**Background**

Assembly shops often work on one product from several sides. Their operators need a manual rotary indexing table: they swing the fixture round by hand, the table stops and holds it at each station, and a press on the bench's air valve lets it go. We plan 200 tables a year. We are a precision machine builder with general machining and grinding, an assembly room, and the usual outside suppliers of castings, plastics, rubber, sheet work, springs, heat treatment, coatings and standard parts.

**Goals**

- Four stations of 90°, clockwise. The user can change to two, three or six stations on the bench. Some benches need anticlockwise tables.
- Stations repeat within ±0.05 mm on a 109 mm circle.
- A press of half a second at most frees the table; both hands are then free for the load. The next station catches by itself.
- The table stays locked when the air fails.
- Life: 5 million steps.

**Constraints**

- Room: 200 × 200 mm, 70 mm above the bench. Mass: 7 kg at most.
- Payload 20 kg. Static loads: 3 kN down, 5 kN sideways, 250 Nm tilting, 80 Nm about the axis when locked.
- A load of 1 kg·m² may arrive at 90°/s, with nothing outside the table to slow it.
- Air: 5 to 8 bar from a 3/2 valve, G1/8 port. The customer's M8×1 inductive sensor must see each station. Both connect on one side.
- Bench: M6 threads on a 154 mm square, two diagonal ones with 10 H7 counterbores.
- Fixtures: six M6 and two 5 H7 holes on a 109 mm circle, centred in a 35 H7 bore.
- In the middle, a face that does not turn: six M4 and two 4 H7 holes on a 29 mm circle, round a passage for an 18 mm hose bundle.
- Dry halls, 15 to 40 °C. IP40. No gap that can trap a finger.

**Design reasoning**

**What a hand-swung load does to a lock**

The static loads are modest. With the lock on the 109 mm circle, 80 Nm is 80 / 0.0545 = 1.5 kN. The arrival is what sizes the latch: 1 kg·m² at 90°/s (1.57 rad/s) carries 1.23 J, and nothing soft takes it up. I estimate that latch, plate and housing together give about 35 µm per kN, so the peak is √(2 × 1.23 / 35·10⁻⁹) = 8.4 kN. I size the latch for 1.5 J, or 9.3 kN by the same sum, and round its peak up to 560 Nm, which is 10.3 kN on one pin.

**Stop first, then take out the play**

The obvious lock is a plunger that drops into a bush. At 90°/s the circle passes at 86 mm/s, so a bush with 0.02 mm of play is over the plunger for a quarter of a millisecond. The operator would have to hunt for each station. A stop that already stands in the way needs no timing.

So tapered pins hang from the plate, Ø11 with 4.5° a side. A stop jaw stands ahead of the arriving pin. Behind it a backstop pawl, pressed down by the pin on a 20° ramp, springs up and wedges the pin against the jaw. Two fixed walls would need clearance, and the station would rattle by that much. The pawl can rise 1.9 mm further on the taper, which takes up 1.9 × tan 4.5° = 0.150 mm of scatter and wear without shims; a rise of 1.2 mm would take up only 0.094 mm.

Jaw and pawl share one 38 × 14 mm guide and slide on each other. Under a blow the jaw's foot clamps the pawl, so the pawl does not follow the jaw as it gives and wedge the strain in.

**Free after one short press**

If the jaw merely dropped, it would come up again in front of the same pin once the valve closed, and the operator would have to hold the button while turning. A nudge cam in the pawl therefore presses on the pin's end with a 40° toe. Once the jaw is down the cam rises 1.3 mm in the pawl and 1.9 mm with it: 3.2 / tan 40° = 3.8 mm, or 4° of the plate. The jaw then comes up under the pin's end and cannot catch it. At the start the torque is 51 N × tan 40° × 54.5 mm = 2.3 Nm before friction.

A cylinder directly under the jaw would stack 30 mm of cylinder, 40 mm of latch and 20 mm of plate: 90 mm against 70. I put it beside the latch and reach the jaw by a lever. A Ø20 piston gives 157 N at 5 bar. The lever's arms are 25 and 20 mm, so the jaw gets 196 N, or about 149 N after the springs and before seal friction. The 6 mm stroke lowers the jaw 4.8 mm; it overlaps the pin by 4, so it clears by 0.8. Springs hold jaw and pawl up, so without air the table stays locked. A Ø0.6 jet in the feed slows the piston both ways.

**A bearing round the outside**

The middle must stand still and pass hoses, so the housing has a fixed Ø38 hub with a 22 mm bore. Bearings on that hub would have a ball circle of about 60 mm, and any rocking play would grow 140 / 60 = 2.3 times at the plate's rim. I take one four-point bearing outside the pins: 56 balls of 6 mm on a 154 mm circle, touching at 35°. Under 250 Nm the worst ball carries about 4 × 250 / (56 × 0.154 × sin 35°) = 202 N; under 5 kN sideways, about 5 × 5000 / 56 = 446 N.

The inner ring is split. A ring nut, M142×1 with 60 notches, sets the upper half in steps of 1/60 = 0.017 mm, and a lock screw holds one notch. A rubber wiper covers the bearing; at the hub a 0.5 mm labyrinth does the sealing.

**Pieces for two hundred tables**

The housing is one block of 7075, milled and turned, with the cylinder honed into it. A casting would still need nearly all these faces cut, and pores could open into the air drillings. Aluminium also settles the mass: I estimate the housing at 2.3 kg, and in steel it would be 6.4 kg and the table about 9.9 kg.

The plate is 42CrMo4, 20 mm thick, turned and milled, with twelve reamed seats. The blow bears on 11 × 7.2 mm of pin guide, about 130 MPa before leverage. Pins are nitrided 34CrNiMo6; jaw, pawl and cam are nitrided 31CrMoV9, milled and ground, in a lapped 42CrMo4 carrier. Bearing rings are 100Cr6, turned, hardened and ground. The cage is laser-cut bronze strip, rolled; the wiper is moulded NBR. Lever and fork are milled, and the piston, cap, plugs and the signal screws that the sensor sees are turned. The four springs are coiled from wire. The latch cover is laser-cut sheet with milled seats.

Balls, dowels, O-rings, the other screws and the access plug are bought. Two 3 mm balls shut the air drillings; 8 bar pushes on each with under 6 N.

**From the housing up**

Jet, ball plugs, dowels and centring rings are pressed into the housing. Piston and cap go in from below, return spring and lever with its fork from above. The bearing is built round the plate on the bench: balls pushed through the cage from inside, lower race with the plate from below, upper race and ring nut from above, then pins, plugs and signal screws. This unit drops into the warmed housing and is screwed from below. Once it is cold I set the bearing and press in the wiper. The latch goes in from below, as a finished cassette on two dowels and four M5 screws; access plug and label come last.

**Against the brief**

- Room: met by the table itself, 180 × 180 mm and 62 mm high; the customer's air fitting and sensor stand out beyond that on one side. The centring rings reach 2 mm into the bench's counterbores.
- Mass: met, 5.8 kg of the 7 allowed.
- Stations: four of 90°, met. Two, three or six: pins and plugs change from above once the fixture is off, but the signal screws are reached only from below. With a sensor the table must come off the bench, so this is missed. Two stations also need two more plugs than the table carries, three need one more, and six need two more pins and signal screws. The signal screws must be set from above, through the plate, where their room beside the seats has to be worked out: they must pass the pawl's corner, 64.3 mm from the axis, and the plate's edge is at 70 mm. Short screws must then shut the empty holes for IP40. Two plugs, two pins and two signal screws come with the table as spares.
- Anticlockwise: met; the cassette goes in turned end for end, as the jaw's cross pin lies on its middle.
- ±0.05 mm: to be tested.
- Half-second press: to be tested. I expect 0.4 s with 2 kg·m². The nudge will not move a plate that is under a heavy static press load.
- Catching by itself, and locked without air: met by the layout.
- Payload and static loads on the bearing: met by calculation; it is laid out for 4 kN, 6 kN and 300 Nm. The brief's three loads at once put about 0.8 kN on the worst ball (93 N from the push down, 202 and 446 N as above, and 49 N because the side load acts 12 mm above the balls), and a 6 mm ball in such a groove bears some 2.5 kN. The margin is thinner at the bench: its four M6 screws hold 5 kN by friction only if each pulls 5000 / (4 × 0.15) = 8.3 kN, so they need their full torque. Class 8.8 then pulls about 10 kN, but a wrench's scatter can take a third of it, so the instructions must call for class 10.9.
- 80 Nm when locked: to be tested. The taper pushes jaw or pawl down with tan 4.5° = 0.08 of the load, and friction at pin and guide, not the light springs, has to hold it: about 0.2 of the load at a coefficient of 0.1. A grease that halves the friction leaves 0.1, which still holds. A taper of 7° would push with 0.12, and with such a grease the plate could break loose under the operator's hands.
- Arrival and 5 million steps: to be tested. The blow exceeds the bearing's 6 kN static side rating for some milliseconds, with 5 × 10300 / 56 = 920 N on the worst ball against its 2.5 kN, contact edges in the latch will bed in, and fretting is not worked out. Nor are the pins' fatigue and the leverage in their guides; all three must be before release. The cam spring is shot-peened.
- Air: that 5 bar is enough for a greased latch is not shown yet. I allow 118 N to draw the jaw off: a 7° taper would take 75 N, and at 4.5° and a friction of 0.1 that grows (0.2 − 0.079) / (0.2 − 0.123) = 1.57 times. This leaves 31 of the 149 N for seal friction, or 25 N at the piston; that friction has to be worked out, and if it is higher the piston must grow. A dry one under a light fixture might need about 7 bar at 7°; at 4.5° and a friction of 0.15 the pull grows (0.3 − 0.079) / (0.3 − 0.123) = 1.25 times, to more than 8 bar gives, so the grease must be kept up. It can go in through a seat opened over the latch; how often is still to be settled. To be tested.
- Port, sensor seat, bench, fixture and hub patterns: met, with G1/8, M8×1 and holes on 154, 109 and 29 mm as asked; the hose passage is 22 mm for the 18 mm bundle. The sensor reports the station, not that the latch is home.
- 40 °C: the outer ring's 0.05 mm press loses 0.002 mm per degree, so 0.01 is left at nominal size. A ring at the loose end of its tolerance then relies on its eight screws, and a hard arrival could shift it by some hundredths of a millimetre: at about 4 kN each they hold 8 × 4 × 0.15 = 4.8 kN by friction, against 8.4 kN from the arrival and 5 kN from the static side load. The ring must get a tighter fit or dowels, and that is then to be tested.
- IP40: met only with a sensor or a plug in the M8 seat, which opens into the housing; elsewhere gaps of 0.5 mm keep out the 1 mm test wire. A plug is to come with the table, but is not in the model yet.
- Fingers: met on the table itself, where running gaps are 0.5 mm; a fixture that overhangs the housing needs its own check. The brief's load does overhang: 20 kg with 1 kg·m² reach at least √(1/20) = 0.22 m out, and can trap a finger on the housing. Past the plate, the underside of such a fixture must run 25 mm clear of housing and wiper (ISO 13854), and the table's instructions must demand it.

You will not find signal screws that are set from above, the outer ring's tighter fit or dowels, or the plug for the M8 seat in the model that follows yet, and they hold up its release.

design.py (build123d, millimetres) builds the pieces and their assembly, and ends with product, the parts list, where each made piece names the folder of its shop programs. Its other words: bodies: what moves as one, the first standing still; joins: how the copies of a body hold; joints: a tree, each at 0 in the pose drawn; after: joints that move first; holds_by: the pair that keeps a setting, or hand, or load; stops: copies that meet at the end of a range; couples: gears, screws, belts and cables; followers: pushed along until they touch; springs: their two ends; order: each copy with the way it comes from, and how far; show: about six seconds of the product at work; stands: false if it is held, hung or bolted down; mounted: what a wall, door or bench holds; planet: wheels on a carrier; carries: the load of its use; yearly: how many are made in a year; spec: the ratings, loads, sizes and flows of such a product; drives: what moves each axis; tools: tool points with their payload. Part 1 of 2:

FILE: design.py
import math
from collections import namedtuple

from build123d import *


# Threads, as (major diameter, pitch)
M3, M4, M5, M6 = (3, 0.5), (4, 0.7), (5, 0.8), (6, 1)
G18 = (9.73, 0.907)  # ISO 228 G1/8
SENSOR_THREAD = (8, 1)  # M8 x 1 inductive sensor
CAP_THREAD = (22, 1)
RING_THREAD = (142, 1)
SEAT_THREAD = (12, 1)
CLEARANCE = {M3: 3.4, M4: 4.5, M5: 5.5, M6: 6.6}  # ISO 273 medium
CAP_HEAD = {M4: (7, 3), M5: (8.5, 4)}  # ISO 4762 head and key
SUNK_HEAD_D, SUNK_KEY = 6.72, 2  # ISO 10642 M3
SOCKET_LEAD = 0.6  # radius of a socket's countersink, in keys

# Fits and edges
EDGE, SMALL_EDGE, ROOT_R, DRILL_POINT = 0.5, 0.25, 1.6, 140
RUN_PLAY, PRESS = 0.04, 0.02
LIGHT_PRESS = 0.01  # small pins, whose m6 adds up to as much again
RACE_PRESS, RACE_PLAY = 0.04, 0.02  # the lower race is pressed on; the upper one follows the adjusting ring
RING_PRESS = 0.05  # H7/p6 on the outer ring, which goes into the warmed housing
PISTON_PLAY = 0.08  # the cylinder's hard coat takes up 0.03
REAM_STOCK, REAM_ROOM = 0.2, 1  # the pilot hole is so much narrower and deeper
GAP = 0.5  # labyrinth between fixed and turning parts
UNDER_FLUSH = 0.3  # heads and adjusting ring lie so far under the fixture's face

# Housing
SIDE, HEIGHT = 180, 62
HOUSING_H, RIM_D, CONE_ANGLE, HOUSING_EDGE = 57.5, 175, 45, 0.4
MOUNT_PITCH, MOUNT_BORE_D = 154, 11
MOUNT_FLOOR_Z = 20
CENTRING_D, CENTRING_H, CENTRING_DEPTH = 10, 6, 4
CENTRING_GRIP_L, CENTRING_PLAY = 3.5, 0.04  # the free end takes up the error in the pitch of the bench's holes
HUB_TOP_Z, HUB_BORE_D, HUB_BORE_EDGE, HUB_CIRCLE_D = 58, 22, 0.8, 29
HUB_HOLES, HUB_DOWEL_D, HUB_DOWEL_ANGLE = 6, 4, -30
HUB_D, HUB_HOLE_DEPTH = 38, 8
ROOM_D, SHELF_Z, FLOOR_Z, ROOM_CORNER_R = 152, 19, 12, 8.5
WELL_FROM, WELL_TO = -130, 105  # the deep part of the room
ACCESS_DEPTH = 3.5
LABEL_Y, LABEL_Z, LABEL_L, LABEL_W = 38, 25, 45, 12
LABEL_RECESS, LABEL_T, LABEL_PLAY = 0.5, 0.3, 0.4
SENSOR_Z = 33.5
BENCH_Z = CENTRING_H - CENTRING_DEPTH  # heights count from the bench's face, which lies so far over the ends of the centring rings

# Air passages
PORT_Y, PORT_Z, PORT_DEPTH = -15, 24, 8.5
FEED_Y, FEED_Z, BALL_PLUG_D = 45, 13.5, 3
DRILLING_D, PORT_DRILL_DEPTH = 2.5, 12
GALLERY_X, GALLERY_SKEW, GALLERY_RISE, GALLERY_L = -83, 3, 8, 104  # it crosses the feed at this x
SPOT_FACE_D, SPOT_FACE_DEPTH = 5, 1
BALL_SEAT_D, BALL_SEAT_DEPTH, BALL_PLUG_DEPTH = 2.95, 4, 1.7
JET_D, JET_L, JET_BORE_D, JET_SEAT_DEPTH = 2.7, 3, 0.6, 12.5  # it sits in the feed, behind the gallery

# Plate
PLATE_D, PLATE_EDGE, CENTRE_BORE_D = 140, 0.8, 35
INDEX_D, SEATS, STATIONS = 109, 12, 4
SEAT_BORE_D = 14.5
FIXTURE_HOLES, FIXTURE_ANGLE, FIXTURE_DEPTH = 6, 45, 9
FIXTURE_DOWEL_D, FIXTURE_DOWEL_ANGLE = 5, 15
PLATE_H, SHOULDER_H, PILOT_D = 20, 3, 143
RELIEF_D, RELIEF_W = 140.4, 1.5
GREASE_HOLE_D, GREASE_WAY_D, GREASE_WAY_W = 2, 142, 1
HOLLOW_D, HOLLOW_DEPTH = 90, 7
SEAT_TAP_DEPTH = 8.5
PLATE_Z = HEIGHT - PLATE_H

# Four-point bearing
OUTER_RING_D = 172.5
OUTER_RING_Z = 39
BALL_D, BALLS, BALL_CIRCLE_D, BALL_Z = 6, 56, 154, 50
GROOVE_R, CONTACT_ANGLE, LAND_GAP = 0.52 * BALL_D, 35, 2
GREASE_GROOVE_W, GREASE_GROOVE_DEPTH = 1, 0.4
RACE_SPLIT = 0.2  # room to take up the play
CAGE_T, CAGE_H, CAGE_POCKET_D, CAGE_SEAM = 1, 9, 6.2, 0.4
RING_SCREW_CIRCLE_D, RING_SCREW_SPREAD, RING_SCREW_Z, RING_SCREW_L = 164.5, 18, 8.5, 35
RING_SCREW_BORE_D, RING_TAP_DEPTH, RING_DRILL_DEPTH = 8, 5.6, 6.7
RACE_Z = PLATE_Z + SHOULDER_H
RACE_H = BALL_Z - RACE_SPLIT / 2 - RACE_Z
RACE_D, OUTER_BORE_D = BALL_CIRCLE_D - LAND_GAP, BALL_CIRCLE_D + LAND_GAP

# Adjusting ring and its lock screw
ADJUSTER_D, ADJUSTER_BORE_D = 159, 141
NOTCHES, NOTCH_CIRCLE_D, NOTCH_D, NOTCH_DEPTH = 60, 136, 8.2, 2
SPANNER_CIRCLE_D, SPANNER_HOLE_D, SPANNER_ANGLE = 147, 3, 24
ADJUSTER_NOSE_D, ADJUSTER_NOSE_H, ADJUSTER_THREAD_L, SPANNER_DEPTH = 149.5, 3, 5.5, 3
LOCK_ANGLE, LOCK_SLOT_ANGLE = -15, 15
LOCK_HEAD_D, LOCK_HEAD_H, LOCK_L, LOCK_SLOT_W, LOCK_SLOT_DEPTH = 8, 1.8, 4, 0.8, 0.9  # DIN 921 M3 x 4
LOCK_TAP_DEPTH = 5
ADJUSTER_Z = 2 * BALL_Z - RACE_Z
ADJUSTER_H, OUTER_RING_TOP_Z = HEIGHT - UNDER_FLUSH - ADJUSTER_Z, ADJUSTER_Z + ADJUSTER_NOSE_H - GAP
LOCK_SEAT_DEPTH, SPLIT_Z, PILOT_TOP_Z = LOCK_HEAD_H + UNDER_FLUSH, BALL_Z - PLATE_Z, ADJUSTER_Z - EDGE - PLATE_Z
PLATE_THREAD_FROM, PLATE_THREAD_TO = PILOT_TOP_Z + RELIEF_W, PLATE_H - NOTCH_DEPTH - GAP
LOCK_DRILL_DEPTH = PLATE_H - LOCK_SEAT_DEPTH - SPLIT_Z + GREASE_HOLE_D
PLATE_LIP_Z, SHOULDER_D = HUB_TOP_Z + GAP - PLATE_Z, OUTER_BORE_D - 2 * GAP

# Wiper over the bearing
WIPER_BEVEL, WIPER_BLEND_R = 3.5, 1.5
WIPER_Z, WIPER_SEAT_D, WIPER_SQUEEZE = 54.5, 169, 0.15  # each side of its foot is squeezed by so much
WIPER_WALL, WIPER_LIP_T, WIPER_LIP_PRESS, WIPER_LIP_DROOP = 0.9, 0.85, 0.2, 0.3
# Its outer face, as (radius, height over its foot)
WIPER_RIM = (OUTER_RING_D / 2 + WIPER_SQUEEZE, HOUSING_H - WIPER_Z)
WIPER_CREST = (WIPER_RIM[0] - WIPER_BEVEL, WIPER_RIM[1] + WIPER_BEVEL)
WIPER_LIP = (ADJUSTER_D / 2 - WIPER_LIP_PRESS, WIPER_CREST[1] - WIPER_LIP_DROOP)

# Plugs, index pins and signal screws
PLUG_HEAD_D, PLUG_HEAD_H, PLUG_L, PLUG_KEY, PLUG_KEY_DEPTH = 14, 3, 8, 5, 5  # DIN 908 G1/8; pins and seat plugs have its head
PIN_KEY = 4
PIN_D, PIN_TIP_Z, PIN_TAPER_L, WEDGE_ANGLE = 11, 37, 5.5, 4.5  # the taper begins inside the guide, and so spares the edge of its mouth
PIN_END_D, RAMP_ANGLE, PIN_CONE_D, TOE_ANGLE = 7.4, 20, 8.2, 40  # one end cone lies on the pawl's ramp, the next on the cam's toe
PIN_PLAY, PIN_THREAD_L, PIN_NECK_D, PIN_NECK_W, PIN_RELIEF_W, PIN_RELIEF_R = 0.01, 7, 10.6, 1.5, 2, 0.75
PIN_KEY_DEPTH, BROACH_PILOT, CHIP_ROOM = 3, 0.1, 1
SIGNAL_CIRCLE_D, SIGNAL_HEAD_D, SIGNAL_HEAD_H, SIGNAL_L = 136, 6, 10.5, 6
SIGNAL_NECK_D, SIGNAL_NECK_W, SIGNAL_SLOT_W, SIGNAL_SLOT_DEPTH, SIGNAL_TAP_DEPTH = 3, 1.5, 1, 1.5, 7.5
SEAT_BORE_DEPTH = PLUG_HEAD_H + UNDER_FLUSH
HEAD_Z = HEIGHT - SEAT_BORE_DEPTH

# Latch cassette: y runs with the locked pin's travel, from its axis
LATCH_X = -INDEX_D / 2
CARRIER_Z, FLANGE_TOP_Z, CARRIER_TOP_Z = 0.5, 10, 31
CARRIER_L, CARRIER_W, CARRIER_CORNER_R, FLANGE_L, FLANGE_W, FLANGE_CORNER_R = 58, 24, 4, 60, 48, 7
CARRIER_HOLE_X, CARRIER_SCREW_Y, CARRIER_DOWEL_Y = 18, 23, 14
CARRIER_SCREW_Z, CARRIER_SCREW_L, CARRIER_BORE_D = 6, 12, 9.5
DOWEL_D, DOWEL_L, DOWEL_Z, DOWEL_PLAY = 6, 16, 2, 0.02
CARRIER_ROOM = 0.7  # the shelf's window clears the radius at the carrier's root
PASSAGE_L, PASSAGE_W = 35, 9  # lets the cross pin through the shelf
COVER_W, COVER_T, COVER_SCREW_Y, COVER_SCREW_L, COVER_TAP_DEPTH = 18, 3, 24.5, 16, 14  # the screws are long enough to let the springs down
COVER_TOP_Z, CHANNEL_W = CARRIER_Z + COVER_T, COVER_W + 2 * GAP

# Stop jaw, backstop pawl and nudge cam
SLIDER_W, SLIDER_PLAY, SLIDER_ROOT_R, SLOT_PLAY = 14, 0.03, 3.5, 0.2
GUIDE_CORNER_R, SLIDER_BACK_EDGE = 2, 2.2  # the chamfers clear the guide's round corners, which the lap doesn't reach
FACE_Y, CRADLE_Z, CRADLE_EASE = 4.7, 31.5, 0.3  # the cradle in each face has so much more radius than the pin
PAWL_RESERVE = 1.9  # the pawl can rise so much further on the taper, which takes up the guide's play, the pins' scatter and wear
JAW_FROM, JAW_TO, JAW_Z, JAW_TOP_Z, JAW_STEP_Z, JAW_STEP_BEVEL, JAW_BACK_BEVEL, JAW_SPRING_Y = -7, 17, 9, 41, 26.5, 1, 5, 9
CROSS_PIN_D, CROSS_PIN_L, CROSS_PIN_Z = 5, 32, 22.5
PAWL_FROM, PAWL_Z, PAWL_NOSE_Z, PAWL_NOSE_BEVEL, RAMP_FROM = -21, 7.5, 33.3, 1.5, -7.5
STOP_PIN_D, STOP_PIN_L, STOP_PIN_Y, STOP_PIN_Z = 4, 24, -11, 25
CAM_T, CAM_SLOT_R, CAM_ARM_Z, CAM_RISE, CAM_RESERVE, TOE_TO, TOE_LAND = 3, 1.2, 29, 1.3, 2.2, 0, 0.2  # the cam's reserve exceeds the pawl's, so that it never holds the pawl down
Spring = namedtuple("Spring", "d wire coils free fitted")
JAW_SPRING, PAWL_SPRING, CAM_SPRING = Spring(9, 0.8, 7.5, 34.5, 22), Spring(9.4, 0.7, 5, 28.5, 15.5), Spring(7.4, 1.1, 10, 26, 17.5)
SPRING_PLAY, SPRING_SEAT_DEPTH = 0.6, 2
SPRING_Z = COVER_TOP_Z - SPRING_SEAT_DEPTH
PAWL_TO, PAWL_TOP_Z = JAW_FROM - SLIDER_PLAY, PLATE_Z - GAP - PAWL_RESERVE
PAWL_Y, SLIDER_X = (PAWL_FROM + JAW_FROM) / 2, (SLIDER_W - RUN_PLAY) / 2
GUIDE_Y, GUIDE_L = (PAWL_FROM + JAW_TO) / 2, JAW_TO - PAWL_FROM
JAW_DROP, PAWL_DROP = JAW_Z - COVER_TOP_Z, PAWL_Z - COVER_TOP_Z
# Pockets of the springs, as (diameter, floor)
JAW_POCKETS = [(JAW_SPRING.d + SPRING_PLAY, SPRING_Z + JAW_SPRING.fitted)]
PAWL_POCKETS = [(PAWL_SPRING.d + SPRING_PLAY, SPRING_Z + PAWL_SPRING.fitted), (CAM_SPRING.d + SPRING_PLAY, SPRING_Z + CAM_SPRING.fitted + CAM_RISE + GAP)]
# Seats of the springs in the cover, as (diameter, place)
SPRING_SEATS = [(JAW_SPRING.d + SPRING_PLAY, (0, JAW_SPRING_Y)), (PAWL_SPRING.d + SPRING_PLAY, (0, PAWL_Y))]
# Slots of the two cross pins, as (y, width, top, bottom)
PIN_SLOTS = [
    (0, CROSS_PIN_D + SLOT_PLAY, CROSS_PIN_Z + CROSS_PIN_D / 2, CROSS_PIN_Z - CROSS_PIN_D / 2 - JAW_DROP - GAP),
    (STOP_PIN_Y, STOP_PIN_D + SLOT_PLAY, STOP_PIN_Z + STOP_PIN_D / 2 + PAWL_RESERVE, STOP_PIN_Z - STOP_PIN_D / 2 - PAWL_DROP - GAP),
]

# Release cylinder and lever
LEVER_X, CYLINDER_D, STROKE = -35.5, 20, 6
BOSS_D, BOSS_TOP_Z, BOSS_MOUTH_D, BOSS_SLOT_W, BOSS_SLOT_Z = 30, 30.5, 16, 8, 26.5
RUN_OUT_D, RUN_OUT_W = 20.6, 1.5  # lets the hone out under the lip that stops the piston
CAP_Z, CAP_HEAD_D, CAP_SEAT_Z, CAP_THREAD_TOP_Z, CAP_SPANNER_PITCH = 0.5, 25, 5, 10.5, 14
CAP_NECK_D, CAP_NECK_W, CAP_TAP_DEPTH = 20.4, 2, 6.5
CAP_DRILL_DEPTH = 10.5  # the feed opens in this wider part, under the seal's lead-in
PISTON_Z, PISTON_H, PISTON_FOOT_D, PISTON_FOOT_H = 11.5, 10.5, 16, 3.5
PISTON_PAD_D, PISTON_PAD_H = 7, 0.3  # lets the air under the piston
PISTON_TAP_DEPTH = 5.5  # M4 to draw it out by
SEAL_BORE_D, SEAL_CORD, SEAL_GROOVE_D, SEAL_GROOVE_W = 16, 2, 16.45, 2.6  # metric O-ring 16 x 2
CAP_SEAL_BORE_D, CAP_SEAL_CORD, CAP_GROOVE_D, CAP_GROOVE_W = 22, 1.5, 22.6, 2  # metric O-ring 22 x 1.5
PISTON_SEAL_Z, CAP_SEAL_Z, SEAL_LEAD, SEAL_LEAD_ANGLE = 18.5, 2.8, 0.4, 30
PIVOT_Y, PIVOT_Z, PIVOT_D = 20, 27.5, 4
LEVER_T, LEVER_HUB_R, LEVER_NOSE_R, LEVER_NOSE_H, LEVER_TIP_L, LEVER_TIP_H, LEVER_BACK_H = 5, 4.5, 2.5, 1.5, 23, 7, 8
LEVER_PAD_L, LEVER_SLACK = 5, 0.2  # the pad rests clear of the cross pin, so that the jaw reaches its stop
RETURN_SPRING, RETURN_Y, RETURN_Z, NUB_W, NUB_H = Spring(10, 1.2, 7.5, 27.5, 17.5), 8.8, 12.5, 3, 2.5
FORK_W, FORK_L, FORK_PLAY, FORK_FOOT_H, FORK_SLOT_Z = 12, 10, 0.2, 6, 21.5
FORK_HOLE_X, FORK_HOLE_Y, FORK_SCREW_L, FORK_TAP_DEPTH = (11, 20), (0, 7), 16, 11.5
FORK_DOWEL_D, FORK_DOWEL_L, FORK_DOWEL_DEPTH = 4, 12, 6.5
BOSS_ANGLE = math.degrees(math.atan2(FEED_Y, LEVER_X))
CYLINDER_Z, CROWN_Z = CAP_SEAT_Z + CAP_DRILL_DEPTH, PISTON_Z + PISTON_H
NOSE_Y, NOSE_DROP = FEED_Y - PIVOT_Y, PIVOT_Z - CROWN_Z - LEVER_NOSE_R
# The lever's neck, spring seat and pad, from its pivot
LEVER_NECK_Y, LEVER_NECK_Z = NOSE_Y - BOSS_D / 2 - 2 * GAP, BOSS_SLOT_Z + GAP - PIVOT_Z
LEVER_SEAT_Z, LEVER_PAD_Z = RETURN_Z + RETURN_SPRING.fitted - PIVOT_Z, CROSS_PIN_Z + CROSS_PIN_D / 2 + LEVER_SLACK - PIVOT_Z
LEVER_SWING, LEVER_REACH = 2 * math.degrees(math.atan2(NOSE_DROP, NOSE_Y)), LEVER_X - LATCH_X - CARRIER_W / 2 - GAP

# Ratings; the stop has no damper, so the load may arrive with 1.5 J: 1.2 kg m2 at 90 deg/s, or 2 kg m2 at 70 deg/s
PAYLOAD_KG, AXIAL_N, SIDE_N, TILT_NM, LOCK_NM = 25, 4000, 6000, 300, 100
BLOW_NM = 560  # the peak of such an arrival
LOW_BAR, RATED_BAR, TOP_BAR = 5, 6, 8
NEWTONS_A_BAR = math.pi * CYLINDER_D**2 / 40

ON_BASE = (Align.CENTER, Align.CENTER, Align.MIN)
HANGING = (Align.CENTER, Align.CENTER, Align.MAX)


def tan(angle):
    return math.tan(math.radians(angle))


def polar(radius, angle):
    return radius * math.cos(math.radians(angle)), radius * math.sin(math.radians(angle))


def pin_radius(z):
    """Radius of an index pin's taper at the height z."""
    return PIN_D / 2 - (PIN_TIP_Z + PIN_TAPER_L - z) * tan(WEDGE_ANGLE)


def from_below(z=0):
    """A face that looks down, for holes drilled upward."""
    return Location((0, 0, z), (180, 0, 0))


def on_ported_face(y, z):
    return Plane((-SIDE / 2, y, z), x_dir=(0, -1, 0), z_dir=(-1, 0, 0))


# Places; the first station is the locked one
STATION_ANGLES = [180 + k * 360 / STATIONS for k in range(STATIONS)]
SPARE_ANGLES = [k * 360 / SEATS for k in range(SEATS) if k % (SEATS // STATIONS)]
BALL_ANGLES = [(k + 0.5) * 360 / BALLS for k in range(BALLS)]
ARC_SHIFT_R, ARC_SHIFT_Z = polar(GROOVE_R - BALL_D / 2, CONTACT_ANGLE)  # from a ball's centre to that of a raceway's arc
RING_SCREWS = [polar(RING_SCREW_CIRCLE_D / 2, corner + way * RING_SCREW_SPREAD) for corner in (45, 135, 225, 315) for way in (-1, 1)]
CARRIER_SCREWS = [(i * CARRIER_HOLE_X, j * CARRIER_SCREW_Y) for i in (-1, 1) for j in (-1, 1)]
CARRIER_DOWELS = [(way * CARRIER_HOLE_X, -way * CARRIER_DOWEL_Y) for way in (-1, 1)]
CARRIER_PULLERS = [(x, -y) for x, y in CARRIER_DOWELS]
COVER_SCREWS = [(0, way * COVER_SCREW_Y) for way in (-1, 1)]
FORK_SCREWS, FORK_DOWELS = list(zip(FORK_HOLE_X, FORK_HOLE_Y)), list(zip(FORK_HOLE_X, reversed(FORK_HOLE_Y)))
PIN_CONE_Z = PIN_TIP_Z + (PIN_CONE_D - PIN_END_D) / 2 * tan(RAMP_ANGLE)  # where a pin's two end cones meet
PIN_KNEE_Z = PIN_CONE_Z + (pin_radius(PIN_CONE_Z) - PIN_CONE_D / 2) / (1 / tan(TOE_ANGLE) - tan(WEDGE_ANGLE))  # where the steeper one meets its taper
# The gallery slants from the back face past the mounting hole, through the feed and into the port behind its thread
GALLERY_OUT = Vector(0, 1, 0).rotate(Axis.X, -GALLERY_RISE).rotate(Axis.Z, GALLERY_SKEW)
GALLERY_MOUTH = Plane((GALLERY_X, FEED_Y, FEED_Z), z_dir=GALLERY_OUT).offset((SIDE / 2 - FEED_Y) / GALLERY_OUT.Y - SPOT_FACE_DEPTH)
FEED_MOUTH = on_ported_face(FEED_Y, FEED_Z)
# Gallery and feed, as (mouth, length)
DRILLINGS = [(GALLERY_MOUTH, GALLERY_L), (FEED_MOUTH, SIDE / 2 + LEVER_X)]


def half_section(*points):
    """The (radius, z) outline of a turned shape."""
    with BuildSketch(Plane.XZ) as section:
        with BuildLine():
            Polyline(*points, close=True)
        make_face()
    return section.sketch


def rims(shape, diameter, z):
    """The circular edges of that diameter at that height."""
    return [e for e in shape.edges().filter_by(GeomType.CIRCLE) if abs(2 * e.radius - diameter) < 1e-4 and abs(e.arc_center.Z - z) < 1e-4]


def core_d(thread):
    """The tap drill."""
    return round(thread[0] - thread[1], 1)


def pilot_d(d):
    """The stock drill that goes before a reamer."""
    return round(d - REAM_STOCK, 1)


def core_depth(thread, depth):
    """How deep the tap drill goes for a blind thread."""
    return depth + 3 * thread[1]


def plain_hole(d, depth, edge=SMALL_EDGE, lead_angle=45):
    """A hole with a chamfered mouth, at the current locations."""
    with BuildPart(mode=Mode.PRIVATE) as cutter:
        revolve(half_section((0, 0), (d / 2 + edge, 0), (d / 2, -edge / tan(lead_angle)), (d / 2, -depth), (0, -depth)), Axis.Z)
    add(cutter.part, mode=Mode.SUBTRACT)


def drilled_hole(d, depth):
    """A hole that ends in the drill's point, at the current locations."""
    with BuildPart(mode=Mode.PRIVATE) as cutter:
        revolve(half_section((0, 0), (d / 2, 0), (d / 2, -depth), (0, -depth - d / 2 / tan(DRILL_POINT / 2))), Axis.Z)
    add(cutter.part, mode=Mode.SUBTRACT)


def tapped_hole(thread, depth, drill_depth=None):
    """A chamfered thread with its tap drill, at the current locations."""
    plain_hole(thread[0], depth)
    drilled_hole(core_d(thread), drill_depth or core_depth(thread, depth))


def reamed_hole(d, depth, edge=SMALL_EDGE):
    """A chamfered blind H7 hole with its pilot, at the current locations."""
    plain_hole(d, depth, edge)
    drilled_hole(pilot_d(d), depth + REAM_ROOM)


def spanner_hole():
    plain_hole(SPANNER_HOLE_D, SPANNER_DEPTH)
    drilled_hole(SPANNER_HOLE_D, SPANNER_DEPTH)


def hex_socket(key, top_z, depth):
    """A hexagon socket on the axis, with its lead-in."""
    with BuildSketch(Plane.XY.offset(top_z)) as socket:
        RegularPolygon(key / 2, 6, major_radius=False)
    extrude(socket.sketch, -depth, mode=Mode.SUBTRACT)
    with Locations((0, 0, top_z)):
        Cone(0, SOCKET_LEAD * key, SOCKET_LEAD * key, align=HANGING, mode=Mode.SUBTRACT)


def groove(root_d, outer_d, from_z, width, corner_r=0):
    """A groove round the outside, with square or rounded corners at its root."""
    with BuildSketch(Plane.XZ) as section:
        with Locations((root_d / 2, from_z)):
            Rectangle((outer_d - root_d) / 2, width, align=(Align.MIN, Align.MIN))
        if corner_r:
            fillet(section.vertices().group_by(Axis.X)[0], corner_r)
    revolve(section.sketch, Axis.Z, mode=Mode.SUBTRACT)


def make_housing():
    corner_r = SIDE / math.sqrt(2) + 1
    with BuildPart() as housing:
        # Square block under a cone
        revolve(half_section((0, 0), (corner_r, 0), (corner_r, HOUSING_H - (corner_r - RIM_D / 2) * tan(CONE_ANGLE)), (RIM_D / 2, HOUSING_H), (0, HOUSING_H)), Axis.Z)
        Box(SIDE, SIDE, HEIGHT, align=ON_BASE, mode=Mode.INTERSECT)
        chamfer([e for e in housing.edges() if e.geom_type == GeomType.HYPERBOLA] + housing.edges().filter_by(Axis.Z), HOUSING_EDGE)

        # Mounting holes for ISO 4762 M6, over H7 seats for the centring rings
        with Locations((0, 0, HOUSING_H)), GridLocations(MOUNT_PITCH, MOUNT_PITCH, 2, 2):
            CounterBoreHole(CLEARANCE[M6] / 2, MOUNT_BORE_D / 2, HOUSING_H - MOUNT_FLOOR_Z)
        chamfer([e for face in housing.faces().filter_by(GeomType.CONE) for mouth in face.inner_wires() for e in mouth.edges()], HOUSING_EDGE)
        with Locations(from_below()), GridLocations(MOUNT_PITCH, MOUNT_PITCH, 2, 2):
            plain_hole(CENTRING_D, CENTRING_DEPTH)

        # Seat of the outer ring, and the room under it with the cylinder's boss
        with Locations((0, 0, HOUSING_H)):
            plain_hole(OUTER_RING_D, HOUSING_H - OUTER_RING_Z)
            Hole(ROOM_D / 2, HOUSING_H - BOSS_TOP_Z)
        with BuildSketch(Plane.XY.offset(SHELF_Z)) as room:
            Circle(ROOM_D / 2)
            with Locations(Location((LEVER_X, FEED_Y), BOSS_ANGLE)):
                SlotCenterPoint((BOSS_D / 2, 0), (0, 0), BOSS_D, mode=Mode.SUBTRACT)
            fillet([v for v in room.vertices() if v.X < 0 and abs(math.hypot(v.X, v.Y) - ROOM_D / 2) < 1e-4], ROOM_CORNER_R)
        extrude(amount=BOSS_TOP_Z - SHELF_Z, mode=Mode.SUBTRACT)
        with BuildSketch(Plane.XY.offset(FLOOR_Z)) as well:
            Circle(ROOM_D / 2)
            Circle(HUB_D / 2, mode=Mode.SUBTRACT)
            Polygon((0, 0), polar(SIDE, WELL_TO), (-SIDE, 0), polar(SIDE, WELL_FROM), align=None, mode=Mode.SUBTRACT)
            fillet([v for v in well.vertices() if v.X < 0], ROOM_CORNER_R)
        extrude(amount=SHELF_Z - FLOOR_Z, mode=Mode.SUBTRACT)

        # Fixed hub with its bore for hoses and cables
        with Locations((0, 0, SHELF_Z)):
            Cylinder(HUB_D / 2, HUB_TOP_Z - SHELF_Z, align=ON_BASE)
        with Locations((0, 0, HUB_TOP_Z)):
            plain_hole(HUB_BORE_D, HUB_TOP_Z, HUB_BORE_EDGE)
            with PolarLocations(HUB_CIRCLE_D / 2, HUB_HOLES):
                tapped_hole(M4, HUB_HOLE_DEPTH)
            with PolarLocations(HUB_CIRCLE_D / 2, 2, HUB_DOWEL_ANGLE):
                reamed_hole(HUB_DOWEL_D, HUB_HOLE_DEPTH)
        chamfer(rims(housing, HUB_BORE_D, 0), HUB_BORE_EDGE)

        # Screws of the outer ring, and the G1/8 access to the signal screws
        with Locations(*RING_SCREWS), Locations(from_below()):
            CounterBoreHole(CLEARANCE[M4] / 2, RING_SCREW_BORE_D / 2, RING_SCREW_Z, OUTER_RING_Z)
        with Locations((SIGNAL_CIRCLE_D / 2, 0)):
            with Locations(from_below()):
                plain_hole(SEAT_BORE_D, ACCESS_DEPTH)
            with Locations(from_below(ACCESS_DEPTH)):
                tapped_hole(G18, FLOOR_Z - ACCESS_DEPTH)

        # Recess and window for the latch cassette, which fits either way round
        with BuildSketch(Plane((LATCH_X, 0, 0))):
            RectangleRounded(FLANGE_W + GAP, FLANGE_L + GAP, FLANGE_CORNER_R + GAP / 2)
        extrude(amount=FLANGE_TOP_Z, mode=Mode.SUBTRACT)
        with BuildSketch(Plane((LATCH_X, 0, 0))):
            RectangleRounded(CARRIER_W + 2 * CARRIER_ROOM, CARRIER_L + 2 * CARRIER_ROOM, CARRIER_CORNER_R + CARRIER_ROOM)
            SlotOverall(PASSAGE_L, PASSAGE_W)
        extrude(amount=BOSS_TOP_Z, mode=Mode.SUBTRACT)
        with Locations((LATCH_X, 0)):
            with Locations(*CARRIER_SCREWS), Locations(from_below(FLANGE_TOP_Z)):
                tapped_hole(M5, SHELF_Z - FLANGE_TOP_Z + 2 * M5[1])
            with Locations(*CARRIER_DOWELS), Locations(from_below(FLANGE_TOP_Z)):
                reamed_hole(DOWEL_D - PRESS, SHELF_Z - FLANGE_TOP_Z + REAM_ROOM)

        # Release cylinder, the lever's way into it, the threads and dowel holes for its fork and the pocket of its spring
        with Locations((LEVER_X, FEED_Y)):
            with Locations(from_below()):
                plain_hole(CAP_HEAD_D, CAP_SEAT_Z, SEAL_LEAD, SEAL_LEAD_ANGLE)
                Hole(BOSS_MOUTH_D / 2, BOSS_TOP_Z)
            with Locations(from_below(CAP_SEAT_Z)):
                tapped_hole(CAP_THREAD, CAP_TAP_DEPTH, CAP_DRILL_DEPTH)
            with Locations(from_below(CYLINDER_Z)):
                plain_hole(CYLINDER_D, CROWN_Z + STROKE - CYLINDER_Z, SEAL_LEAD, SEAL_LEAD_ANGLE)
            with Locations((0, 0, CROWN_Z + STROKE)):
                Cylinder(RUN_OUT_D / 2, RUN_OUT_W, align=HANGING, mode=Mode.SUBTRACT)
        with Locations((LEVER_X, FEED_Y - BOSS_D / 2, BOSS_SLOT_Z)):
            Box(BOSS_SLOT_W, BOSS_D, BOSS_TOP_Z - BOSS_SLOT_Z, align=ON_BASE, mode=Mode.SUBTRACT)
        with Locations((LEVER_X, PIVOT_Y, SHELF_Z)):
            with Locations(*FORK_SCREWS):
                tapped_hole(M5, FORK_TAP_DEPTH)
            with Locations(*FORK_DOWELS):
                reamed_hole(FORK_DOWEL_D - PRESS, FORK_DOWEL_DEPTH)
        with Locations((LEVER_X, RETURN_Y, SHELF_Z)):
            plain_hole(RETURN_SPRING.d + SPRING_PLAY, SHELF_Z - RETURN_Z)

        # G1/8 air port, air drillings with the jet's seat, M8 x 1 sensor seat and label recess
        with Locations(on_ported_face(PORT_Y, PORT_Z)):
            tapped_hole(G18, PORT_DEPTH, PORT_DRILL_DEPTH)
        with Locations(GALLERY_MOUTH):
            Cylinder(SPOT_FACE_D / 2, 2 * SPOT_FACE_DEPTH, align=ON_BASE, mode=Mode.SUBTRACT)
        for mouth, length in DRILLINGS:
            with Locations(mouth):
                reamed_hole(BALL_SEAT_D, BALL_SEAT_DEPTH, HOUSING_EDGE)
                drilled_hole(DRILLING_D, length)
        with Locations(FEED_MOUTH):
            Hole(JET_D / 2, JET_SEAT_DEPTH)
        with Locations(on_ported_face(0, SENSOR_Z)):
            tapped_hole(SENSOR_THREAD, (SIDE - ROOM_D) / 2 + 1)
        with BuildSketch(on_ported_face(LABEL_Y, LABEL_Z)):
            SlotOverall(LABEL_L, LABEL_W)
        extrude(amount=-LABEL_RECESS, mode=Mode.SUBTRACT)
    return housing.part


def make_label():
    with BuildPart() as label:
        with BuildSketch():
            SlotOverall(LABEL_L - LABEL_PLAY, LABEL_W - LABEL_PLAY)
        extrude(amount=LABEL_T)
    return label.part


def make_centring_ring():
    # Its thick end is pressed to the floor of its seat; the thin one slips into the bench's 10 H7 counterbore
    free_d, grip_d = CENTRING_D - CENTRING_PLAY, CENTRING_D + PRESS
    with BuildPart() as ring:
        Cylinder(free_d / 2, CENTRING_H, align=ON_BASE)
        with Locations((0, 0, CENTRING_H)):
            Cylinder(grip_d / 2, CENTRING_GRIP_L, align=HANGING)
        chamfer(rims(ring, free_d, 0) + rims(ring, grip_d, CENTRING_H), SMALL_EDGE)
        Hole(CLEARANCE[M6] / 2)
    return ring.part


def make_throttle_jet():
    # Meters the air both ways, so that the piston meets its stops slowly on any valve
    with BuildPart() as jet:
        Cylinder((JET_D + PRESS) / 2, JET_L, align=ON_BASE)
        chamfer(jet.edges().filter_by(GeomType.CIRCLE), SMALL_EDGE)
        Hole(JET_BORE_D / 2)
    return jet.part


def make_plate():
    with BuildPart() as plate:
        # Shoulder and stepped pilot for the races, M142 x 1 for the adjusting ring, H7 centring bore
        Cylinder(SHOULDER_D / 2, SHOULDER_H, align=ON_BASE)
        Cylinder((PILOT_D + RACE_PRESS) / 2, SPLIT_Z, align=ON_BASE)
        Cylinder((PILOT_D - RACE_PLAY) / 2, PILOT_TOP_Z, align=ON_BASE)
        Cylinder(RING_THREAD[0] / 2, PLATE_THREAD_TO, align=ON_BASE)
        Cylinder(PLATE_D / 2, PLATE_H, align=ON_BASE)
        groove(RELIEF_D, SHOULDER_D, PILOT_TOP_Z, RELIEF_W)
        Hole(CENTRE_BORE_D / 2)
        with Locations(from_below()):
            CounterBoreHole(HUB_D / 2 + GAP, HOLLOW_D / 2, HOLLOW_DEPTH, PLATE_LIP_Z)
        chamfer(rims(plate, PLATE_D, PLATE_H), PLATE_EDGE)
        chamfer(rims(plate, CENTRE_BORE_D, PLATE_H) + rims(plate, SHOULDER_D, 0) + rims(plate, HOLLOW_D, 0), EDGE)
        chamfer(rims(plate, RING_THREAD[0], PLATE_THREAD_TO), EDGE)
        chamfer(rims(plate, PILOT_D - RACE_PLAY, PILOT_TOP_Z), SMALL_EDGE)

        # Seats for pins or plugs: counterbore, M12 x 1, H7 guide
        with Locations((0, 0, PLATE_H)):
            with PolarLocations(INDEX_D / 2, SEATS):
                plain_hole(SEAT_BORE_D, SEAT_BORE_DEPTH)
                Hole(PIN_D / 2)
                with Locations((0, 0, -SEAT_BORE_DEPTH)):
                    Hole(SEAT_THREAD[0] / 2, SEAT_TAP_DEPTH)

            # Threads and H7 dowel holes for the fixture
            with PolarLocations(INDEX_D / 2, FIXTURE_HOLES, FIXTURE_ANGLE):
                tapped_hole(M6, FIXTURE_DEPTH)
            with PolarLocations(INDEX_D / 2, 2, FIXTURE_DOWEL_ANGLE):
                reamed_hole(FIXTURE_DOWEL_D, FIXTURE_DEPTH)

            # Seat of the lock screw
            with Locations(polar(NOTCH_CIRCLE_D / 2, LOCK_ANGLE)):
                Hole(NOTCH_D / 2, LOCK_SEAT_DEPTH)
                with Locations((0, 0, -LOCK_SEAT_DEPTH)):
                    tapped_hole(M3, LOCK_TAP_DEPTH, LOCK_DRILL_DEPTH)

        # Grease goes in at the lock screw's hole, round the pilot, and between the two races to the balls
        groove(GREASE_WAY_D, SHOULDER_D, SPLIT_Z - GREASE_WAY_W / 2, GREASE_WAY_W)
        with Locations(Plane((*polar(NOTCH_CIRCLE_D / 2, LOCK_ANGLE), SPLIT_Z), z_dir=(*polar(1, LOCK_ANGLE), 0))):
            Cylinder(GREASE_HOLE_D / 2, (SHOULDER_D - NOTCH_CIRCLE_D) / 2, align=ON_BASE, mode=Mode.SUBTRACT)

        # A thread for a signal screw beside each seat
        with Locations(from_below()), PolarLocations(SIGNAL_CIRCLE_D / 2, SEATS):
            tapped_hole(M4, SIGNAL_TAP_DEPTH)
    return plate.part


def threaded_head(key):
    """Flush head with its socket, and the M12 x 1 thread, as pins and seat plugs have them; the origin is under the head."""
    with BuildPart() as head:
        Cylinder(PLUG_HEAD_D / 2, PLUG_HEAD_H, align=ON_BASE)
        Cylinder(SEAT_THREAD[0] / 2, PIN_THREAD_L, align=HANGING)
        groove(PIN_NECK_D, PLUG_HEAD_D, -PIN_NECK_W, PIN_NECK_W, EDGE)
        chamfer(rims(head, PLUG_HEAD_D, PLUG_HEAD_H), SMALL_EDGE)
        chamfer(rims(head, SEAT_THREAD[0], -PIN_THREAD_L), (SEAT_THREAD[0] - PIN_D + PIN_PLAY) / 2)
        with Locations((0, 0, PLUG_HEAD_H)):
            drilled_hole(key + BROACH_PILOT, PIN_KEY_DEPTH + CHIP_ROOM)
        hex_socket(key, PLUG_HEAD_H, PIN_KEY_DEPTH)
    return head.part


def station_pin(key):
    """Under the thread a relief, the ground shank, the taper, and the end cones for the nudge cam and the pawl's ramp."""
    shank_r = (PIN_D - PIN_PLAY) / 2
    taper_top_z = PIN_TIP_Z + (shank_r - pin_radius(PIN_TIP_Z)) / tan(WEDGE_ANGLE)
    with BuildPart() as pin:
        revolve(half_section(
            (0, PIN_TIP_Z - HEAD_Z), (PIN_END_D / 2, PIN_TIP_Z - HEAD_Z), (PIN_CONE_D / 2, PIN_CONE_Z - HEAD_Z),
            (pin_radius(PIN_KNEE_Z), PIN_KNEE_Z - HEAD_Z), (shank_r, taper_top_z - HEAD_Z), (shank_r, -PIN_THREAD_L), (0, -PIN_THREAD_L),
        ), Axis.Z)
        add(threaded_head(key))
        groove(PIN_NECK_D, PLUG_HEAD_D, -PIN_THREAD_L - PIN_RELIEF_W, PIN_RELIEF_W, PIN_RELIEF_R)
    return pin.part


def make_seat_plug():
    # Shuts a seat that holds no pin
    return threaded_head(PLUG_KEY)


def make_index_pin():
    # The opposed pair that gives two stations
    return station_pin(PIN_KEY)


def make_kit_pin():
    # Takes a plug's place for each further station, and looks like one from above
    return station_pin(PLUG_KEY)


def make_signal_screw():
    # Its long head hangs in front of the sensor and passes through the access hole
    with BuildPart() as screw:
        Cylinder(SIGNAL_HEAD_D / 2, SIGNAL_HEAD_H, align=ON_BASE)
        Cylinder(M4[0] / 2, SIGNAL_L, align=HANGING)
        groove(SIGNAL_NECK_D, SIGNAL_HEAD_D, -SIGNAL_NECK_W, SIGNAL_NECK_W)
        chamfer(rims(screw, M4[0], -SIGNAL_L) + rims(screw, SIGNAL_HEAD_D, SIGNAL_HEAD_H), EDGE)
        with Locations((0, 0, SIGNAL_HEAD_H)):
            Box(SIGNAL_SLOT_W, SIGNAL_HEAD_D + 1, SIGNAL_SLOT_DEPTH, align=HANGING, mode=Mode.SUBTRACT)
    return screw.part

def make_outer_ring():
    # Its rebate and the housing's bore make the groove for the wiper's foot
    height, ball_z, step_z = (z - OUTER_RING_Z for z in (OUTER_RING_TOP_Z, BALL_Z, WIPER_Z))
    with BuildPart() as ring:
        Cylinder((OUTER_RING_D + RING_PRESS) / 2, step_z, align=ON_BASE)
        Cylinder(WIPER_SEAT_D / 2, height, align=ON_BASE)
        Hole(OUTER_BORE_D / 2)
        chamfer(rims(ring, OUTER_RING_D + RING_PRESS, 0) + rims(ring, WIPER_SEAT_D, height) + rims(ring, OUTER_BORE_D, 0) + rims(ring, OUTER_BORE_D, height), EDGE)
        fillet(rims(ring, WIPER_SEAT_D, step_z), EDGE)

        # Raceway of two arcs, with a grease groove where they meet
        with BuildSketch(Plane.XZ):
            with Locations((BALL_CIRCLE_D / 2 - ARC_SHIFT_R, ball_z - ARC_SHIFT_Z)):
                Circle(GROOVE_R)
            with Locations((BALL_CIRCLE_D / 2 - ARC_SHIFT_R, ball_z + ARC_SHIFT_Z)):
                Circle(GROOVE_R, mode=Mode.INTERSECT)
            with Locations((BALL_CIRCLE_D / 2, ball_z)):
                Rectangle(BALL_D + 2 * GREASE_GROOVE_DEPTH, GREASE_GROOVE_W)
        revolve(axis=Axis.Z, mode=Mode.SUBTRACT)
        with Locations(*RING_SCREWS), Locations(from_below()):
            tapped_hole(M4, RING_TAP_DEPTH, RING_DRILL_DEPTH)
    return ring.part


def make_wiper():
    # At its free size: fitted, its foot is squeezed, and the adjusting ring lifts its lip
    foot_r = WIPER_SEAT_D / 2 - WIPER_SQUEEZE
    hollow = (WIPER_CREST[0] - WIPER_WALL * tan(CONE_ANGLE / 2), WIPER_CREST[1] - WIPER_WALL)
    root = (foot_r, hollow[1] - (foot_r - hollow[0]) * tan(CONE_ANGLE))
    with BuildPart() as wiper:
        with BuildSketch(Plane.XZ) as section:
            Polygon((foot_r, 0), (WIPER_RIM[0], 0), WIPER_RIM, WIPER_CREST, WIPER_LIP, (WIPER_LIP[0], WIPER_LIP[1] - WIPER_LIP_T), hollow, root, align=None)
            chamfer(section.vertices().group_by(Axis.Y)[0], EDGE)
            for corner, radius in ((WIPER_CREST, WIPER_BLEND_R), (hollow, WIPER_BLEND_R - WIPER_WALL), (root, EDGE)):
                fillet(section.vertices().sort_by_distance(corner)[0], radius)
        revolve(axis=Axis.Z)
    return wiper.part


def make_inner_race():
    # One half of the split inner ring; the upper one lies face down
    with BuildPart() as race:
        Cylinder(RACE_D / 2, RACE_H, align=ON_BASE)
        Hole(PILOT_D / 2)
        chamfer(rims(race, PILOT_D, 0), EDGE)
        chamfer(rims(race, PILOT_D, RACE_H), SMALL_EDGE)
        with BuildSketch(Plane.XZ), Locations((BALL_CIRCLE_D / 2 + ARC_SHIFT_R, BALL_Z - RACE_Z + ARC_SHIFT_Z)):
            Circle(GROOVE_R)
        revolve(axis=Axis.Z, mode=Mode.SUBTRACT)
    return race.part


def make_cage():
    # A strip with a pocket for each ball, rolled to an open ring
    with BuildPart() as cage:
        Cylinder((BALL_CIRCLE_D + CAGE_T) / 2, CAGE_H)
        Hole((BALL_CIRCLE_D - CAGE_T) / 2)
        with PolarLocations(BALL_CIRCLE_D / 2, BALLS, BALL_ANGLES[0]):
            Cylinder(CAGE_POCKET_D / 2, BALL_D, rotation=(0, 90, 0), mode=Mode.SUBTRACT)
        with Locations((BALL_CIRCLE_D / 2, 0)):
            Box(BALL_D, CAGE_SEAM, CAGE_H, mode=Mode.SUBTRACT)
    return cage.part


def make_adjusting_ring():
    # Presses the upper race on the balls; the lock screw's head holds it by one of its notches
    with BuildPart() as ring:
        Cylinder(ADJUSTER_NOSE_D / 2, ADJUSTER_H, align=ON_BASE)
        with Locations((0, 0, ADJUSTER_H)):
            Cylinder(ADJUSTER_D / 2, ADJUSTER_H - ADJUSTER_NOSE_H, align=HANGING)
        chamfer(rims(ring, ADJUSTER_D, ADJUSTER_H), EDGE)
        Hole(ADJUSTER_BORE_D / 2)
        with Locations(from_below()):
            plain_hole(RING_THREAD[0], ADJUSTER_THREAD_L)
        with BuildSketch(Plane.XY.offset(ADJUSTER_H)), PolarLocations(NOTCH_CIRCLE_D / 2, NOTCHES, LOCK_ANGLE):
            Circle(NOTCH_D / 2)
        extrude(amount=-NOTCH_DEPTH, mode=Mode.SUBTRACT)
        with Locations((0, 0, ADJUSTER_H)), PolarLocations(SPANNER_CIRCLE_D / 2, 2, SPANNER_ANGLE):
            spanner_hole()
    return ring.part


def make_latch_carrier():
    # Heights are the housing's, so that the cassette's pieces share one set of sizes
    with BuildPart() as carrier:
        with BuildSketch(Plane.XY.offset(CARRIER_Z)):
            RectangleRounded(FLANGE_W, FLANGE_L, FLANGE_CORNER_R)
        extrude(amount=FLANGE_TOP_Z - CARRIER_Z)
        with BuildSketch(Plane.XY.offset(FLANGE_TOP_Z)):
            RectangleRounded(CARRIER_W, CARRIER_L, CARRIER_CORNER_R)
        extrude(amount=CARRIER_TOP_Z - FLANGE_TOP_Z)
        fillet(carrier.faces().filter_by_position(Axis.Z, FLANGE_TOP_Z - SMALL_EDGE, FLANGE_TOP_Z + SMALL_EDGE)[0].inner_wires()[0].edges(), EDGE)

        # One guide for jaw and pawl, which slide on each other
        with BuildSketch(), Locations((0, GUIDE_Y)):
            RectangleRounded(SLIDER_W, GUIDE_L, GUIDE_CORNER_R)
        extrude(amount=CARRIER_TOP_Z, mode=Mode.SUBTRACT)

        # Slots whose upper ends stop the two cross pins
        with BuildSketch(Plane.YZ):
            for y, width, top, bottom in PIN_SLOTS:
                with Locations((y, (top + bottom) / 2)):
                    SlotOverall(top - bottom, width, rotation=90)
        extrude(amount=FLANGE_W, both=True, mode=Mode.SUBTRACT)

        # Channel for the cover, and the holes
        with BuildSketch(Plane.XZ):
            RectangleRounded(CHANNEL_W, 2 * COVER_TOP_Z, EDGE)
        extrude(amount=FLANGE_L, both=True, mode=Mode.SUBTRACT)
        with Locations(*COVER_SCREWS), Locations(from_below(COVER_TOP_Z)):
            tapped_hole(M3, COVER_TAP_DEPTH)
        with Locations(*CARRIER_SCREWS), Locations(from_below()):
            CounterBoreHole(CLEARANCE[M5] / 2, CARRIER_BORE_D / 2, CARRIER_SCREW_Z)
        fillet(rims(carrier, CARRIER_BORE_D, CARRIER_SCREW_Z), EDGE)
        with Locations((0, 0, FLANGE_TOP_Z)), Locations(*CARRIER_DOWELS):
            plain_hole(DOWEL_D + DOWEL_PLAY, FLANGE_TOP_Z)

        # Threads by which the cassette is drawn off its dowels
        with Locations(*CARRIER_PULLERS), Locations(from_below(CARRIER_Z)):
            tapped_hole(M5, FLANGE_TOP_Z)
    return carrier.part


def jaw_profile(stock=0):
    """The jaw from the side, as the pin presses it on the back of its guide; stock lies on the faces that are ground."""
    front, back = JAW_FROM - stock, JAW_TO + stock
    root = (FACE_Y, JAW_STEP_Z)
    with BuildSketch(Plane.YZ) as profile:
        Polygon(
            (front, JAW_Z), (back, JAW_Z), (back, JAW_TOP_Z - JAW_BACK_BEVEL - stock), (back - JAW_BACK_BEVEL - stock, JAW_TOP_Z),
            (FACE_Y, JAW_TOP_Z), root, (front + JAW_STEP_BEVEL + stock, JAW_STEP_Z), (front, JAW_STEP_Z - JAW_STEP_BEVEL - stock), align=None,
        )
        fillet(profile.vertices().sort_by_distance(root)[0], SLIDER_ROOT_R)
    return profile.sketch


def pawl_profile(stock=0):
    """The pawl from the side, as the pin presses it on the back of its guide; stock lies on the faces that are ground."""
    back, front = PAWL_FROM - stock, PAWL_TO + stock
    root = (front, PAWL_NOSE_Z + PAWL_NOSE_BEVEL + FACE_Y + front)
    with BuildSketch(Plane.YZ) as profile:
        Polygon(
            (back, PAWL_Z), (front, PAWL_Z), root, (-FACE_Y, PAWL_NOSE_Z + PAWL_NOSE_BEVEL), (-FACE_Y, PAWL_TOP_Z), (RAMP_FROM, PAWL_TOP_Z),
            (back, PAWL_TOP_Z - (RAMP_FROM - back) * tan(RAMP_ANGLE)), align=None,
        )
        fillet(profile.vertices().sort_by_distance(root)[0], SLIDER_ROOT_R)
    return profile.sketch


def slider_features(slider, way, foot_z, pin_d, pin_at, spring_y, pockets):
    """What jaw (way 1) and pawl (way -1) share: chamfers that clear the guide's corners, the pin's cradle, the cross pin's hole, and a pocket for each spring."""
    chamfer([e for e in slider.faces().filter_by(Axis.X).edges() if e.center().Z > foot_z + GAP], EDGE)
    with BuildSketch() as corners, Locations((0, GUIDE_Y + way * GUIDE_L / 2)), GridLocations(2 * SLIDER_X, 0, 2, 1):
        RegularPolygon(SLIDER_BACK_EDGE, 4)
    extrude(corners.sketch, PLATE_Z, mode=Mode.SUBTRACT)
    with Locations((0, -way * CRADLE_EASE, CRADLE_Z)):
        Cone(pin_radius(CRADLE_Z) + CRADLE_EASE, pin_radius(PLATE_Z) + CRADLE_EASE, PLATE_Z - CRADLE_Z, align=ON_BASE, mode=Mode.SUBTRACT)
    with Locations(*[Plane((side * SLIDER_X, *pin_at), z_dir=(side, 0, 0)) for side in (-1, 1)]):
        plain_hole(pin_d - LIGHT_PRESS, SLIDER_X)
    for d, floor_z in pockets:
        with Locations((0, spring_y)), Locations(from_below(foot_z)):
            plain_hole(d, floor_z - foot_z)
        fillet(rims(slider, d, floor_z), EDGE)


def make_stop_jaw():
    # Stands in the pins' way until the lever pulls it down; under a blow its foot clamps the pawl, which so can't wedge the strain in
    with BuildPart() as jaw:
        extrude(jaw_profile(), SLIDER_X, both=True)
        slider_features(jaw, 1, JAW_Z, CROSS_PIN_D, (0, CROSS_PIN_Z), JAW_SPRING_Y, JAW_POCKETS)
    return jaw.part


def make_backstop_pawl():
    # An arriving pin presses it down by its ramp; it springs up until it wedges that pin against the jaw
    with BuildPart() as pawl:
        extrude(pawl_profile(), SLIDER_X, both=True)
        slider_features(pawl, -1, PAWL_Z, STOP_PIN_D, (STOP_PIN_Y, STOP_PIN_Z), PAWL_Y, PAWL_POCKETS)

        # Slot for the nudge cam
        with BuildSketch(Plane.XZ):
            RectangleRounded(CAM_T + SLOT_PLAY, 2 * PAWL_NOSE_Z, CAM_SLOT_R)
        extrude(amount=-PAWL_FROM, mode=Mode.SUBTRACT)
    return pawl.part


def cam_profile():
    """The nudge cam from the side, with its toe on the locked pin's end cone."""
    back, front, heel = PAWL_FROM + SLOT_PLAY / 2, JAW_FROM - SLOT_PLAY / 2, SLOT_PLAY - FACE_Y
    top_z, seat_z = PAWL_NOSE_Z - CAM_RISE - 2 * GAP, SPRING_Z + CAM_SPRING.fitted
    toe_z, crest_z = (PIN_CONE_Z - (PIN_CONE_D / 2 + y) * tan(TOE_ANGLE) for y in (TOE_TO, heel + TOE_LAND))
    roots = [(front, CAM_ARM_Z), (heel, top_z)]
    with BuildSketch(Plane.YZ) as profile:
        Polygon((back, PAWL_Z), (front, PAWL_Z), roots[0], (TOE_TO, CAM_ARM_Z), (TOE_TO, toe_z), (heel + TOE_LAND, crest_z), (heel, crest_z), roots[1], (back, top_z), align=None)
        for root in roots:
            fillet(profile.vertices().sort_by_distance(root)[0], ROOT_R)

        # Its legs straddle both springs; the pawl's stop pin limits its travel
        with Locations((PAWL_Y, 0)):
            RectangleRounded(PAWL_SPRING.d + SPRING_PLAY, 2 * seat_z, ROOT_R, mode=Mode.SUBTRACT)
        with Locations((STOP_PIN_Y, STOP_PIN_Z + (CAM_RESERVE - CAM_RISE) / 2)):
            SlotOverall(STOP_PIN_D + CAM_RISE + CAM_RESERVE, STOP_PIN_D + 2 * SLOT_PLAY, rotation=90, mode=Mode.SUBTRACT)
    return profile.sketch


def make_nudge_cam():
    # Slides in the pawl and presses the locked pin against the jaw; once the jaw is down it rises and pushes the pin on
    with BuildPart() as cam:
        extrude(cam_profile(), CAM_T / 2, both=True)
    return cam.part


def coil_spring(sizes):
    with BuildPart() as spring:
        Cylinder(sizes.d / 2, sizes.fitted, align=ON_BASE)
        Hole(sizes.d / 2 - sizes.wire)
    return spring.part


def make_jaw_spring():
    return coil_spring(JAW_SPRING)


def make_pawl_spring():
    return coil_spring(PAWL_SPRING)


def make_cam_spring():
    # Stands inside the pawl's spring, and is wound to the other hand
    return coil_spring(CAM_SPRING)


def make_return_spring():
    # Lifts the lever off the jaw and drives the vented piston home
    return coil_spring(RETURN_SPRING)


def make_latch_cover():
    # Shuts the guide and holds the springs' lower ends in its seats
    with BuildPart() as cover:
        with BuildSketch():
            RectangleRounded(COVER_W, FLANGE_L, ROOT_R)
        extrude(amount=COVER_T)
        with Locations(*COVER_SCREWS), Locations(from_below()):
            CounterSinkHole(CLEARANCE[M3] / 2, SUNK_HEAD_D / 2, counter_sink_angle=90)
        for d, place in SPRING_SEATS:
            with Locations((*place, COVER_T)):
                plain_hole(d, SPRING_SEAT_DEPTH)
    return cover.part
